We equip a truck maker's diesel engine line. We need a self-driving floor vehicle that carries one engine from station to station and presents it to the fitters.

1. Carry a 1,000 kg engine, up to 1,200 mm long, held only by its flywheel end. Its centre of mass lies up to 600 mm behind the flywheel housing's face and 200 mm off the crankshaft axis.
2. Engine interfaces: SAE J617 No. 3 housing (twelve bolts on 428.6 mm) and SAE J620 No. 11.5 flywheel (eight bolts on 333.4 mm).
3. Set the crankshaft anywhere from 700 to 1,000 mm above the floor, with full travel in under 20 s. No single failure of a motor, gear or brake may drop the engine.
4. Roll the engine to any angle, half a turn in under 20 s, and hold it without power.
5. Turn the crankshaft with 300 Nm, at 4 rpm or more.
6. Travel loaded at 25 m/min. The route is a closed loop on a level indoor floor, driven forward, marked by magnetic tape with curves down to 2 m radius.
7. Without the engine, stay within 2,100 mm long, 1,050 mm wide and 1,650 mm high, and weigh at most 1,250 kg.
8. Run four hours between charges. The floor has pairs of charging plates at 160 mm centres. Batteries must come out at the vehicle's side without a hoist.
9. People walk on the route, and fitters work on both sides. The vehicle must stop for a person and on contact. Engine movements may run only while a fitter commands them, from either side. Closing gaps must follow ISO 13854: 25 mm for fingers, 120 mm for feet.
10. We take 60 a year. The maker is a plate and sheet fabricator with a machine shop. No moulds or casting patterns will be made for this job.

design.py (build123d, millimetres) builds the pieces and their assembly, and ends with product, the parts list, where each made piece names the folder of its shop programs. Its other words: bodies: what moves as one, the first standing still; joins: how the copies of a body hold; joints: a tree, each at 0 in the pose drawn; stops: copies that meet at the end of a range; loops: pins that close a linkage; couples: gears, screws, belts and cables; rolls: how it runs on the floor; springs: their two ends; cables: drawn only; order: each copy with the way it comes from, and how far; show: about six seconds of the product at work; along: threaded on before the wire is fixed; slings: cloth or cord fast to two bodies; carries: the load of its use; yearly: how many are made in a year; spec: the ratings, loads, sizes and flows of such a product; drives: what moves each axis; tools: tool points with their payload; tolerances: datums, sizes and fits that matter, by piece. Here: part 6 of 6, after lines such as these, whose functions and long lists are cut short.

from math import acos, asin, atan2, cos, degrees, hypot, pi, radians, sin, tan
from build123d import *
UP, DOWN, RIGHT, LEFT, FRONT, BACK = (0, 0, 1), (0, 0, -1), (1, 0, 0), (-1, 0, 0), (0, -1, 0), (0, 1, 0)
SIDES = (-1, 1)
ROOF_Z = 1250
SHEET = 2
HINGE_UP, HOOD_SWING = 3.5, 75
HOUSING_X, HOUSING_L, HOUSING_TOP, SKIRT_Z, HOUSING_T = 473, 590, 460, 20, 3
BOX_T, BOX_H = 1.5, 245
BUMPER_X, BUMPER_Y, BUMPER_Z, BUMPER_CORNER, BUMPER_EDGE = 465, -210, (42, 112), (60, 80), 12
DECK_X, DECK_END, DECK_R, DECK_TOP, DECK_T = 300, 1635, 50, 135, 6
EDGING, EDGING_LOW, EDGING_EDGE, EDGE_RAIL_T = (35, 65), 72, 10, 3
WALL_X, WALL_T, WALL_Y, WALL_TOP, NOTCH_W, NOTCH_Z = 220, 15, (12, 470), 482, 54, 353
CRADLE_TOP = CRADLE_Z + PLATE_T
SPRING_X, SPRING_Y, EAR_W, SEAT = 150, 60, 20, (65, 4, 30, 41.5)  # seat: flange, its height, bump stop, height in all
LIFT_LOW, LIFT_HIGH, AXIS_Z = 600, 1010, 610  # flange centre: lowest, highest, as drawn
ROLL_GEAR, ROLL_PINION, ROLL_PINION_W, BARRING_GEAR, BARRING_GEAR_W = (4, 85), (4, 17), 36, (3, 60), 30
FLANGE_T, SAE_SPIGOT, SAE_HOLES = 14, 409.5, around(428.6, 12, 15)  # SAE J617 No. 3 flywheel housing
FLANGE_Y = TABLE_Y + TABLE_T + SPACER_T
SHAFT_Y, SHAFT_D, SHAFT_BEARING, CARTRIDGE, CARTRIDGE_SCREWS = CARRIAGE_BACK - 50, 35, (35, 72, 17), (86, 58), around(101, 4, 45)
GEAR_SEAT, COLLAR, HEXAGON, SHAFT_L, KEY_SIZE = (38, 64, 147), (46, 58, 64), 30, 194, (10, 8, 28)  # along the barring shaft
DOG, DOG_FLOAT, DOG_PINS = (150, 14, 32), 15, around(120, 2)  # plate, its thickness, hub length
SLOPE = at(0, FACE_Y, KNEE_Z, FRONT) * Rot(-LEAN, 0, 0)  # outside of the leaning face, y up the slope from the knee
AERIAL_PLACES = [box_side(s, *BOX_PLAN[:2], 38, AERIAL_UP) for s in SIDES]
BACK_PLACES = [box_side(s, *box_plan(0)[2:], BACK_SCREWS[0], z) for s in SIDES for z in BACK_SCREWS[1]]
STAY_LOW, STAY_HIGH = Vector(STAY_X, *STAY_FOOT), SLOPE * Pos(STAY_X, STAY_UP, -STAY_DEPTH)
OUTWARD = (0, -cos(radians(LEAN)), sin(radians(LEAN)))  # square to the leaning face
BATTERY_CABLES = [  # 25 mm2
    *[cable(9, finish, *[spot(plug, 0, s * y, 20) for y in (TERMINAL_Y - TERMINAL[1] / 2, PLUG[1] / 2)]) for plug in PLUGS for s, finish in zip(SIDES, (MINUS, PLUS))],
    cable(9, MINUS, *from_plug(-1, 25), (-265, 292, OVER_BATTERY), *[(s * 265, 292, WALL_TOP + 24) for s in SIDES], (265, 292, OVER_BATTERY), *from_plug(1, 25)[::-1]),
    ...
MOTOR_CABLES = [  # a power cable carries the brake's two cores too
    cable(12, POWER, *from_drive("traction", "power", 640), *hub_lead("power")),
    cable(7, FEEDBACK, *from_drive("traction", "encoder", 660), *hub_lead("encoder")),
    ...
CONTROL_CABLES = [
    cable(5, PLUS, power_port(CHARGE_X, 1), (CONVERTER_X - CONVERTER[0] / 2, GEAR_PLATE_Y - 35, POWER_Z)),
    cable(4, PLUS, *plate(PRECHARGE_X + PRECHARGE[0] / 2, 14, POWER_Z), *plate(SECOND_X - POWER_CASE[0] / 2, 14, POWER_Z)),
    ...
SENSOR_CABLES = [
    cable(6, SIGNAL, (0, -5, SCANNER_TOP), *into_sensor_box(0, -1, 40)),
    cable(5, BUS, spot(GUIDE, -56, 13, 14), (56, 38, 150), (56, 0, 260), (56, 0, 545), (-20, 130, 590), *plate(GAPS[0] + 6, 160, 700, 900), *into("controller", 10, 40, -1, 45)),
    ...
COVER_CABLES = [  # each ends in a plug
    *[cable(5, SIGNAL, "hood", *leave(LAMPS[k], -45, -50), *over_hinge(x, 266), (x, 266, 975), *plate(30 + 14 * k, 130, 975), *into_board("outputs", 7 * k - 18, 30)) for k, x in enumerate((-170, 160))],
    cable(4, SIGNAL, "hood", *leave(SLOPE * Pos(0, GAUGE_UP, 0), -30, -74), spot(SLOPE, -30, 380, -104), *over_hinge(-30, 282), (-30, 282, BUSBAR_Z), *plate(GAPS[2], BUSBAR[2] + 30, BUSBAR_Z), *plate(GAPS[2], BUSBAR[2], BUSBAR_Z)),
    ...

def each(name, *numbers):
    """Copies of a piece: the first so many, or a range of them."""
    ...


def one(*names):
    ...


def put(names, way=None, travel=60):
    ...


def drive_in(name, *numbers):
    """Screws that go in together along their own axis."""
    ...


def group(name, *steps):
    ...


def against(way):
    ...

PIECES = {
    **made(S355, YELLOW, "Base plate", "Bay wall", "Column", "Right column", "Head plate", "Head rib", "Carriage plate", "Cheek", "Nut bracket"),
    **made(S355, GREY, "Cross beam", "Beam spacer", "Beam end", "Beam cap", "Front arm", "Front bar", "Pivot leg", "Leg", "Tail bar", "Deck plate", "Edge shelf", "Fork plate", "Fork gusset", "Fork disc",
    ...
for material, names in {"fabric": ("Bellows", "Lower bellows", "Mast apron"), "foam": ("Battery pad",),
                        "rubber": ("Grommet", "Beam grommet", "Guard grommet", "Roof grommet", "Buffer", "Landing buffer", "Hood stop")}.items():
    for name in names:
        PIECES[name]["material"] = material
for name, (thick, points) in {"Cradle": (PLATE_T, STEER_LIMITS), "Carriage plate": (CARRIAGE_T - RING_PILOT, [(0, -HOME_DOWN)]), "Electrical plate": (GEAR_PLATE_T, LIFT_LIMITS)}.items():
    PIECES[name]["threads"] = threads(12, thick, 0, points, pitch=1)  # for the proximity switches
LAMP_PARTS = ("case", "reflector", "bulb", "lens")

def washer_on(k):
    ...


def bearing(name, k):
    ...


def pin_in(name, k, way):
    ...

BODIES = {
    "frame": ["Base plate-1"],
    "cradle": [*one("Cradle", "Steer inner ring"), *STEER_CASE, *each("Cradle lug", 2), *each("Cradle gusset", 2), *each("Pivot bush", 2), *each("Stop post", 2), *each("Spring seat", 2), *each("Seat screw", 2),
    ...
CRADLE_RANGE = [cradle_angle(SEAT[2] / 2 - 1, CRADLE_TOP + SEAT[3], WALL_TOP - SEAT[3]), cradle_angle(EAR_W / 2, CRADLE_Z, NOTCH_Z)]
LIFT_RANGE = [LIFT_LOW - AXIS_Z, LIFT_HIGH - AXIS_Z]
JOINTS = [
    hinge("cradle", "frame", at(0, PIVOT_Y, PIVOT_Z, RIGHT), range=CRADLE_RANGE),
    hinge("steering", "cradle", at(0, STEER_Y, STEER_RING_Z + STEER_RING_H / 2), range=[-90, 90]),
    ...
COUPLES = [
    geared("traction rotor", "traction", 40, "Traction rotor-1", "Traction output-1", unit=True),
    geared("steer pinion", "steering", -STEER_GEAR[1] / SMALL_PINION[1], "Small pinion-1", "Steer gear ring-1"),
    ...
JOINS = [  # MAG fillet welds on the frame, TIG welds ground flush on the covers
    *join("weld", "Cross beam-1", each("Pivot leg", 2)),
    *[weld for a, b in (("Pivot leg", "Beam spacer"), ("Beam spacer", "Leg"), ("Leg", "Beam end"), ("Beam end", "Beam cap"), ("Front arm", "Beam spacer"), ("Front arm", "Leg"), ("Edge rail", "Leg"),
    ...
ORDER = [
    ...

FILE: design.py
    group("carriage", put("Carriage plate-1"), put(each("Nut bracket", 2), FRONT), put(each("Cheek", 2), FRONT), put("Mast shield-1", FRONT), drive_in("Shield screw"),
          *[step for k in range(1, 5) for step in (put([f"Roller stud-{k}", f"Roller ring-{k}", f"Side roller-{k}"], LEFT if k < 3 else RIGHT, 40), *washer_on(k + 3))],
          put("@barring cartridge", BACK, 80), drive_in("Cartridge screw"), put("@lift screw", FRONT, 150), *pin_in("Pivot pin-1", 3, LEFT), *pin_in("Pivot pin-2", 4, RIGHT),
          put("@rollover gearmotor", FRONT, 250), drive_in("Rollover gearbox screw"), put("@barring gearmotor", FRONT, 250), drive_in("Barring gearbox screw"),
          put("Proximity switch-3", BACK, 40), put("Switch nut-3", BACK), put(one("Slewing outer ring", "Slewing gear ring"), BACK, 130), drive_in("Slewing ring screw"),
          put("Turntable-1", BACK, 100), drive_in("Turntable screw"), put(each("Adapter dowel", 2), BACK, 30), put("Spacer ring-1", BACK), drive_in("Spacer screw"), put("Engine flange-1", BACK), drive_in("Adapter screw"),
          put("Dog spring-1", BACK, 110), put("@dog", BACK), *washer_on(11), put("Junction box-1", FRONT, 200), drive_in("Junction screw", 2)),
    put("@carriage", UP, 1000), put("Bellows-1", UP, 710),
    group("head", put("Head plate-1"), put("Head rib-1", DOWN), put(each("Head post", 2), DOWN), put(each("Buffer", 2), DOWN, 30)), put("@head", UP, 200), drive_in("Head screw"),
    put("Thrust housing-1", UP, 120), drive_in("Thrust screw"), *[put(bearing("Thrust bearing", k), UP, 100) for k in (1, 2)], put("Locknut-2", UP, 70), put("Thrust cap-1", UP, 70), drive_in("Cap screw"),
    put(one("Safety brake", "Brake rotor"), UP), drive_in("Brake screw"),
    # electrics
    group("electrics", put("Electrical plate-1"), put(each("Standoff", 4), BACK, 20), put("Grommet-1", FRONT, 20),
          put([*each("Servo drive", 5), *each("Contactor", 3), *one("Busbar", "Fuse", "Isolator", "Precharge resistor", "Converter", "Controller", "Mounting rail", "IO board")], FRONT, 130),
          drive_in("Unit screw"), drive_in("Mounting rail screw"), drive_in("Board screw"), put(one("Safety relay", "Terminal strip"), FRONT, 130),
          put("Junction box-2", BACK), drive_in("Junction screw", 3, 4), put(each("Proximity switch", 4, 5), FRONT, 100), put(each("Switch nut", 4, 5), FRONT)),
    {"put": ["@electrics"], "path": [[0, 0, 10], [0, -62, 0], [0, 0, 850]]}, drive_in("Electrical plate screw", 3), drive_in("Electrical plate screw", 4, 5),
    # covers
    put(one("Stay tube", "Stay rod"), RIGHT, 250), put("Stay pin-1", RIGHT, 30),  # its upper pin goes in later, through the opening of the control plate
    *[step for k, side, way in ((1, "Left", LEFT), (2, "Right", RIGHT)) for step in (
        group(f"guard {k}", put(f"Guard wing-{k}"), put(each("Guard clinch nut", 2 * k - 1, 2 * k), FRONT, 10), put(f"{side} guard-1", against(way)), put(f"Guard grommet-{k}", against(way), 10),
              put([f"Rear station-{k}", f"Rear stop button-{k}"], BACK), drive_in("Station screw", 2 * k - 1, 2 * k)),
        put(f"@guard {k}", way, 100), put(f"Guard strip-{k}", way), drive_in("Guard screw", 2 * k - 1, 2 * k))],
    group("shell", put("Roof-1"), put("Hinge beam-1", DOWN), put(one("Left side panel", "Right side panel"), DOWN), put("Roof grommet-1", UP, 10), put(each("Shell clinch nut", 2), DOWN, 10),
          put(each("Fan stud", 4), LEFT, 45), put("Filter-1", RIGHT), put("Fan-1", RIGHT), put(each("Stud nut", 9, 12), RIGHT, 15), put(one("Beacon base", "Beacon dome"), UP), drive_in("Beacon screw")),
    put("@shell", UP, 900), drive_in("Roof screw"),
    group("top box", put("Box wall-1"), *[{"put": [f"Box clinch nut-{k}"], "path": [Plane(place).z_dir * -10, [0, 0, BOX_H * (-1) ** k]]} for k, place in enumerate(BACK_PLACES, 1)],
          put(each("Stud", 7, 8), FRONT, 20), put("Box foot-1", DOWN), put("Box lid-1", UP), put("Grommet-2", UP, 20),
          put("Sounder-1", BACK, 260), put(each("Stud nut", 7, 8), BACK, 15), put("Stop button-1", FRONT), put("Ring nut-6", BACK),
          *[step for k, place in enumerate(AERIAL_PLACES, 1) for step in (put(f"Aerial-{k}", Plane(place).z_dir, 30), put(f"Aerial nut-{k}", against(Plane(place).z_dir), 20))],
          put("Radio-1", BACK, 260), drive_in("Radio screw")),
    put("@top box", UP, 150), drive_in("Box screw"), put("Box back-1", BACK, 130), *[drive_in("Box back screw", k, k + 1) for k in (1, 3)], put("Beacon plug-1", UP),
    *[step for k, side, way in ((1, "Left", LEFT), (2, "Right", RIGHT)) for step in (
        group(f"housing {k}", put(f"{side} housing-1"), put(each("Housing clinch nut", 7 * k - 6, 7 * k), against(way), 10)), put(f"@housing {k}", way, 160))],
    put(each("Front cover", 2), FRONT), drive_in("Housing screw", 4), drive_in("Housing screw", 5, 8), drive_in("Shell screw"),
    *[step for k, way, ends in ((1, LEFT, (BACK, FRONT)), (2, RIGHT, (FRONT, BACK))) for step in (  # the batteries go in as they are changed, through the side covers' openings
        group(f"strap {k}", put(f"Battery strap-{k}"), put(f"Battery pad-{k}", DOWN, 220)),
        group(f"battery {k}", put(f"Battery tray-{k}"), put(f"Tray handle-{k}", way), *[put(name, against(end), 20) for name, end in zip(each("Strap stud", 2 * k - 1, 2 * k), ends)],
              put(f"Battery-{k}", UP, 100), put(f"Battery plug-{k}", UP), drive_in("Plug screw", 2 * k - 1, 2 * k), put(f"@strap {k}", UP, 220),
              *[put(name, end, 20) for name, end in zip(each("Strap nut", 2 * k - 1, 2 * k), ends)]),
        put(f"@battery {k}", way, 260), drive_in("Tray screw", 2 * k - 1, 2 * k))],
    put(["Side cover-1", "Name plate-1"], LEFT), drive_in("Cover screw", 6), put("Side cover-2", RIGHT), drive_in("Cover screw", 7, 12),
    group("control panel", put("Control plate-1"), put(one("Display", "Display glass"), OUTWARD), drive_in("Display screw"), put("Keypad-1", against(OUTWARD)), drive_in("Keypad screw"),
          put(one("Panel stop button", "Key switch", "Red button", "Green button", "Pendant socket"), OUTWARD), put(each("Ring nut", 5), against(OUTWARD)),
          put("Pendant cradle-1", OUTWARD), drive_in("Pendant cradle screw"), put(one("Pendant", "Pendant keys", "Pendant display"), Plane(SLOPE).y_dir, 160)),
    group("hood", put("Hood-1"), put("Recess tray-1", against(OUTWARD)), put("Stay lug-1", against(OUTWARD)), put(each("Hood clinch nut", 4), DOWN, 10), put(each("Tray clinch nut", 4), against(OUTWARD), 10),
          put(each("Stud", 4), OUTWARD, 20), put(each("Stud", 5, 6), FRONT, 20),
          *[put([f"Lamp {part}-{k}" for part in LAMP_PARTS], against(OUTWARD)) for k in (1, 2)], put(each("Stud nut", 4), against(OUTWARD), 15),
          put("Hand pocket-1", BACK), put(each("Stud nut", 5, 6), BACK, 15), put(one("Battery gauge", "Gauge window"), OUTWARD)),
    put("@hood", FRONT, 400), *[put([f"Roof leaf-{k}", f"Hood leaf-{k}"], UP) for k in (1, 2)], drive_in("Hinge screw"),
    {"put": ["Stay pin-2"], "path": [[-120, 0, 0], [120 * v for v in OUTWARD]]}, put("@control panel", OUTWARD, 90), drive_in("Panel screw"),
    drive_in("Hood screw", 1), drive_in("Hood screw", 2, 2),
    put("Tread plate-1", UP), drive_in("Tread screw"), put("Mast apron-1", LEFT, 760), put("Driver plate-1", BACK), put("Side strip-1", LEFT), put("Side strip-2", RIGHT), put("Rear strip-1", BACK, 80),
    put("Side edging-1", LEFT), put("Side edging-2", RIGHT), put("Rear edging-1", BACK), put("Corner edging-1", (-1, 1, 0)), put("Corner edging-2", (1, 1, 0)),
]

ENGINE_AT = [200, FLANGE_Y + FLANGE_T + 600, AXIS_Z]  # the worst place of the rated engine's centre

product = {
    "name": "Engine-assembly AGV",
    "yearly": 60,
    "pieces": PIECES,
    "bodies": BODIES,
    "joins": JOINS,
    "joints": JOINTS,
    "couples": COUPLES,
    "loops": [{"between": ["stay rod", "hood"], "at": list(STAY_HIGH.position), "axis": list(RIGHT)}],
    "stops": [
        {"joint": "lift", "at": LIFT_RANGE[0], "between": ["Cheek-1", "Landing buffer-1"]},
        {"joint": "lift", "at": LIFT_RANGE[1], "between": ["Cheek-1", "Buffer-1"]},
        {"joint": "cradle", "at": CRADLE_RANGE[0], "between": ["Spring seat-1", "Spring seat-3"]},
        {"joint": "cradle", "at": CRADLE_RANGE[1], "between": ["Cradle-1", "Bay wall-1"]},
        {"joint": "hood", "at": 0, "between": one("Hood", "Hood stop")},
        {"joint": "hood", "at": HOOD_SWING, "between": one("Stay rod", "Stay tube")},
        {"joint": "dog", "at": 0, "between": ["Dog plate-1", "End washer-11"]},
        {"joint": "dog", "at": DOG_FLOAT, "between": ["Dog plate-1", "Barring shaft-1"]},
    ],
    "springs": [
        *[{"copy": f"Drive spring-{k}", "from": ["cradle", [s * SPRING_X, SPRING_Y, CRADLE_TOP + SEAT[1]]], "to": ["frame", [s * SPRING_X, SPRING_Y, WALL_TOP - SEAT[1]]]} for k, s in enumerate(SIDES, 1)],
        {"copy": "Dog spring-1", "from": ["barring shaft", [0, SHAFT_Y + GEAR_SEAT[1] + BARRING_GEAR_W, AXIS_Z]], "to": ["dog", [0, SHAFT_Y + SHAFT_L - DOG[2], AXIS_Z]]},
    ],
    "slings": [[name, "frame", "carriage"] for name in one("Bellows", "Lower bellows", "Mast apron")],
    "rolls": {"along": list(FRONT), "driven_by": "traction",
              "wheels": [["traction", "Drive tyre-1"], *[[f"rear wheel {k}", f"Wheel tyre-{k}"] for k in range(1, 5)], *[[f"castor wheel {k}", f"Castor wheel-{k}"] for k in (1, 2)]]},

    "drives": [
        {"joint": "traction", "by": one("Traction stator", "Traction rotor"), "rated": 230, "peak": 460, "speed": 225, "brake": True},
        {"joint": "steering", "by": one("Steer stator", "Steer rotor"), "rated": 200, "peak": 400, "speed": 30, "brake": False},
        {"joint": "lift", "by": one("Lift stator", "Lift rotor"), "rated": 20000, "peak": 30000, "speed": 33, "brake": True},
        {"joint": "rollover", "by": one("Rollover stator", "Rollover rotor"), "rated": 2200, "peak": 3000, "speed": 12, "brake": True},
        {"joint": "barring", "by": one("Barring stator", "Barring rotor"), "rated": 300, "peak": 300, "speed": 30, "brake": False},
    ],
    "tools": [{"on": "Engine flange-1", "at": ENGINE_AT, "payload_kg": 1000}],
    "carries": [{"on": ["Engine flange-1"], "newtons": 9810}],
    # 48 V, 100 Ah: a 24 V battery in each tray, in series, each behind its own fused plug; fuse 125 A, isolator, two contactors in series, busbar; 25 mm2, 110 A at most.
    #   The first contactor closes a second before the other, and charges the drives through the 22 ohm resistor. The brushes charge through the third contactor, and the gauge reads the busbar.
    # 48 V to the five servo drives, 30 A and 60 A peak each. Each feeds its motor and brake (orange) and reads its encoder (green): traction through the steering ring,
    #   steering on the cradle, lift through a grommet, rollover and barring through the drag chain and its junction boxes, with the home switch.
    # 24 V, 15 A: the converter hangs on the isolator and feeds the terminal strip, and this the controller (display, keypad, pendant, radio), safety relay and IO board.
    # CAN (violet), from the controller: the guide sensor gives the tape's offset and the marker reader the station's number, each by its own lead with 24 V; drives, IO board (with a TVS array at its plug), safety relay.
    # IO board, 1.5 A: inputs for the lift and steering limits, home switch, panel buttons and the stations' five direction buttons; outputs for lamps, beacon, sounder, fan and charging contactor.
    # Safety relay, inputs: four stop buttons, three enabling switches (both stations and the pendant), the key selector, the scanner's two OSSDs and its warning field, four 8k2 strips,
    #   wheel speed and direction, and reset from the green button. Its eight outputs have a lead each: two contactors, the lift screw's brake, and each drive's safe torque off, which drops that motor's brake.
    #   A stop button or a strip opens all eight; all spring brakes close, until reset.
    #   The scanner's warning field slows the vehicle. On its protective field the relay watches the braking ramp, and opens traction's output at standstill, if the ramp is missed, or after 0.5 s.
    #   Lift, rollover and barring have torque, and the screw's brake is lifted, only while the enabling switch that the key selects is held in its middle position; traction's output is then open.
    #   The key selects off, the left station, the right one, the pendant, or both stations: with a fitter on each side, both must hold.
    #   The controller holds each engine's reach: it stops the lift at whatever hangs below the crankshaft plus 260 mm, and locks the roll below the longest reach plus 260 mm.
    #   The route is a closed loop, driven forward. An engine overhangs the rear edging, so the vehicle never reverses by itself: only at 0.1 m/s at most, while a fitter who has the engine's end
    #   in view holds a station's enabling button, with the three load axes off. Any other backward turn of the wheel, or letting go, opens traction's output; it then stops in 13 mm, even on an oily floor.
    "cables": BATTERY_CABLES + MOTOR_CABLES + CONTROL_CABLES + SENSOR_CABLES + COVER_CABLES,
    "order": ORDER,
    "tolerances": {"together": [["Column", "Rail"], ["Right column", "Rail"]]},
    "show": [
        {"move": {"traction": 270}, "seconds": 1.4},
        {"move": {"steering": 60, "lift": LIFT_RANGE[1]}, "seconds": 1.6},
        {"move": {"rollover": 180}, "seconds": 1.2},
        {"move": {"barring": 360}, "seconds": 0.9},
        {"move": {"steering": 0, "lift": 0, "rollover": 0}, "seconds": 1.4},
    ],
    "spec": {
        "grams": 1100000,
        "size": [2 * (HOUSING_X + SHEET), DECK_END + EDGING[0] - BUMPER_Y, ROOF_Z + BOX_H],
        "volts": 48,
        "loads": [{"on": "Engine flange-1", "newtons": 9810, "way": list(DOWN), "at": ENGINE_AT}, {"joint": "barring", "newton_metres": 300}],
        "mates": [["Engine flange-1", "PCD 428.6"], ["Driver plate-1", "PCD 333.4"]],
    },
}
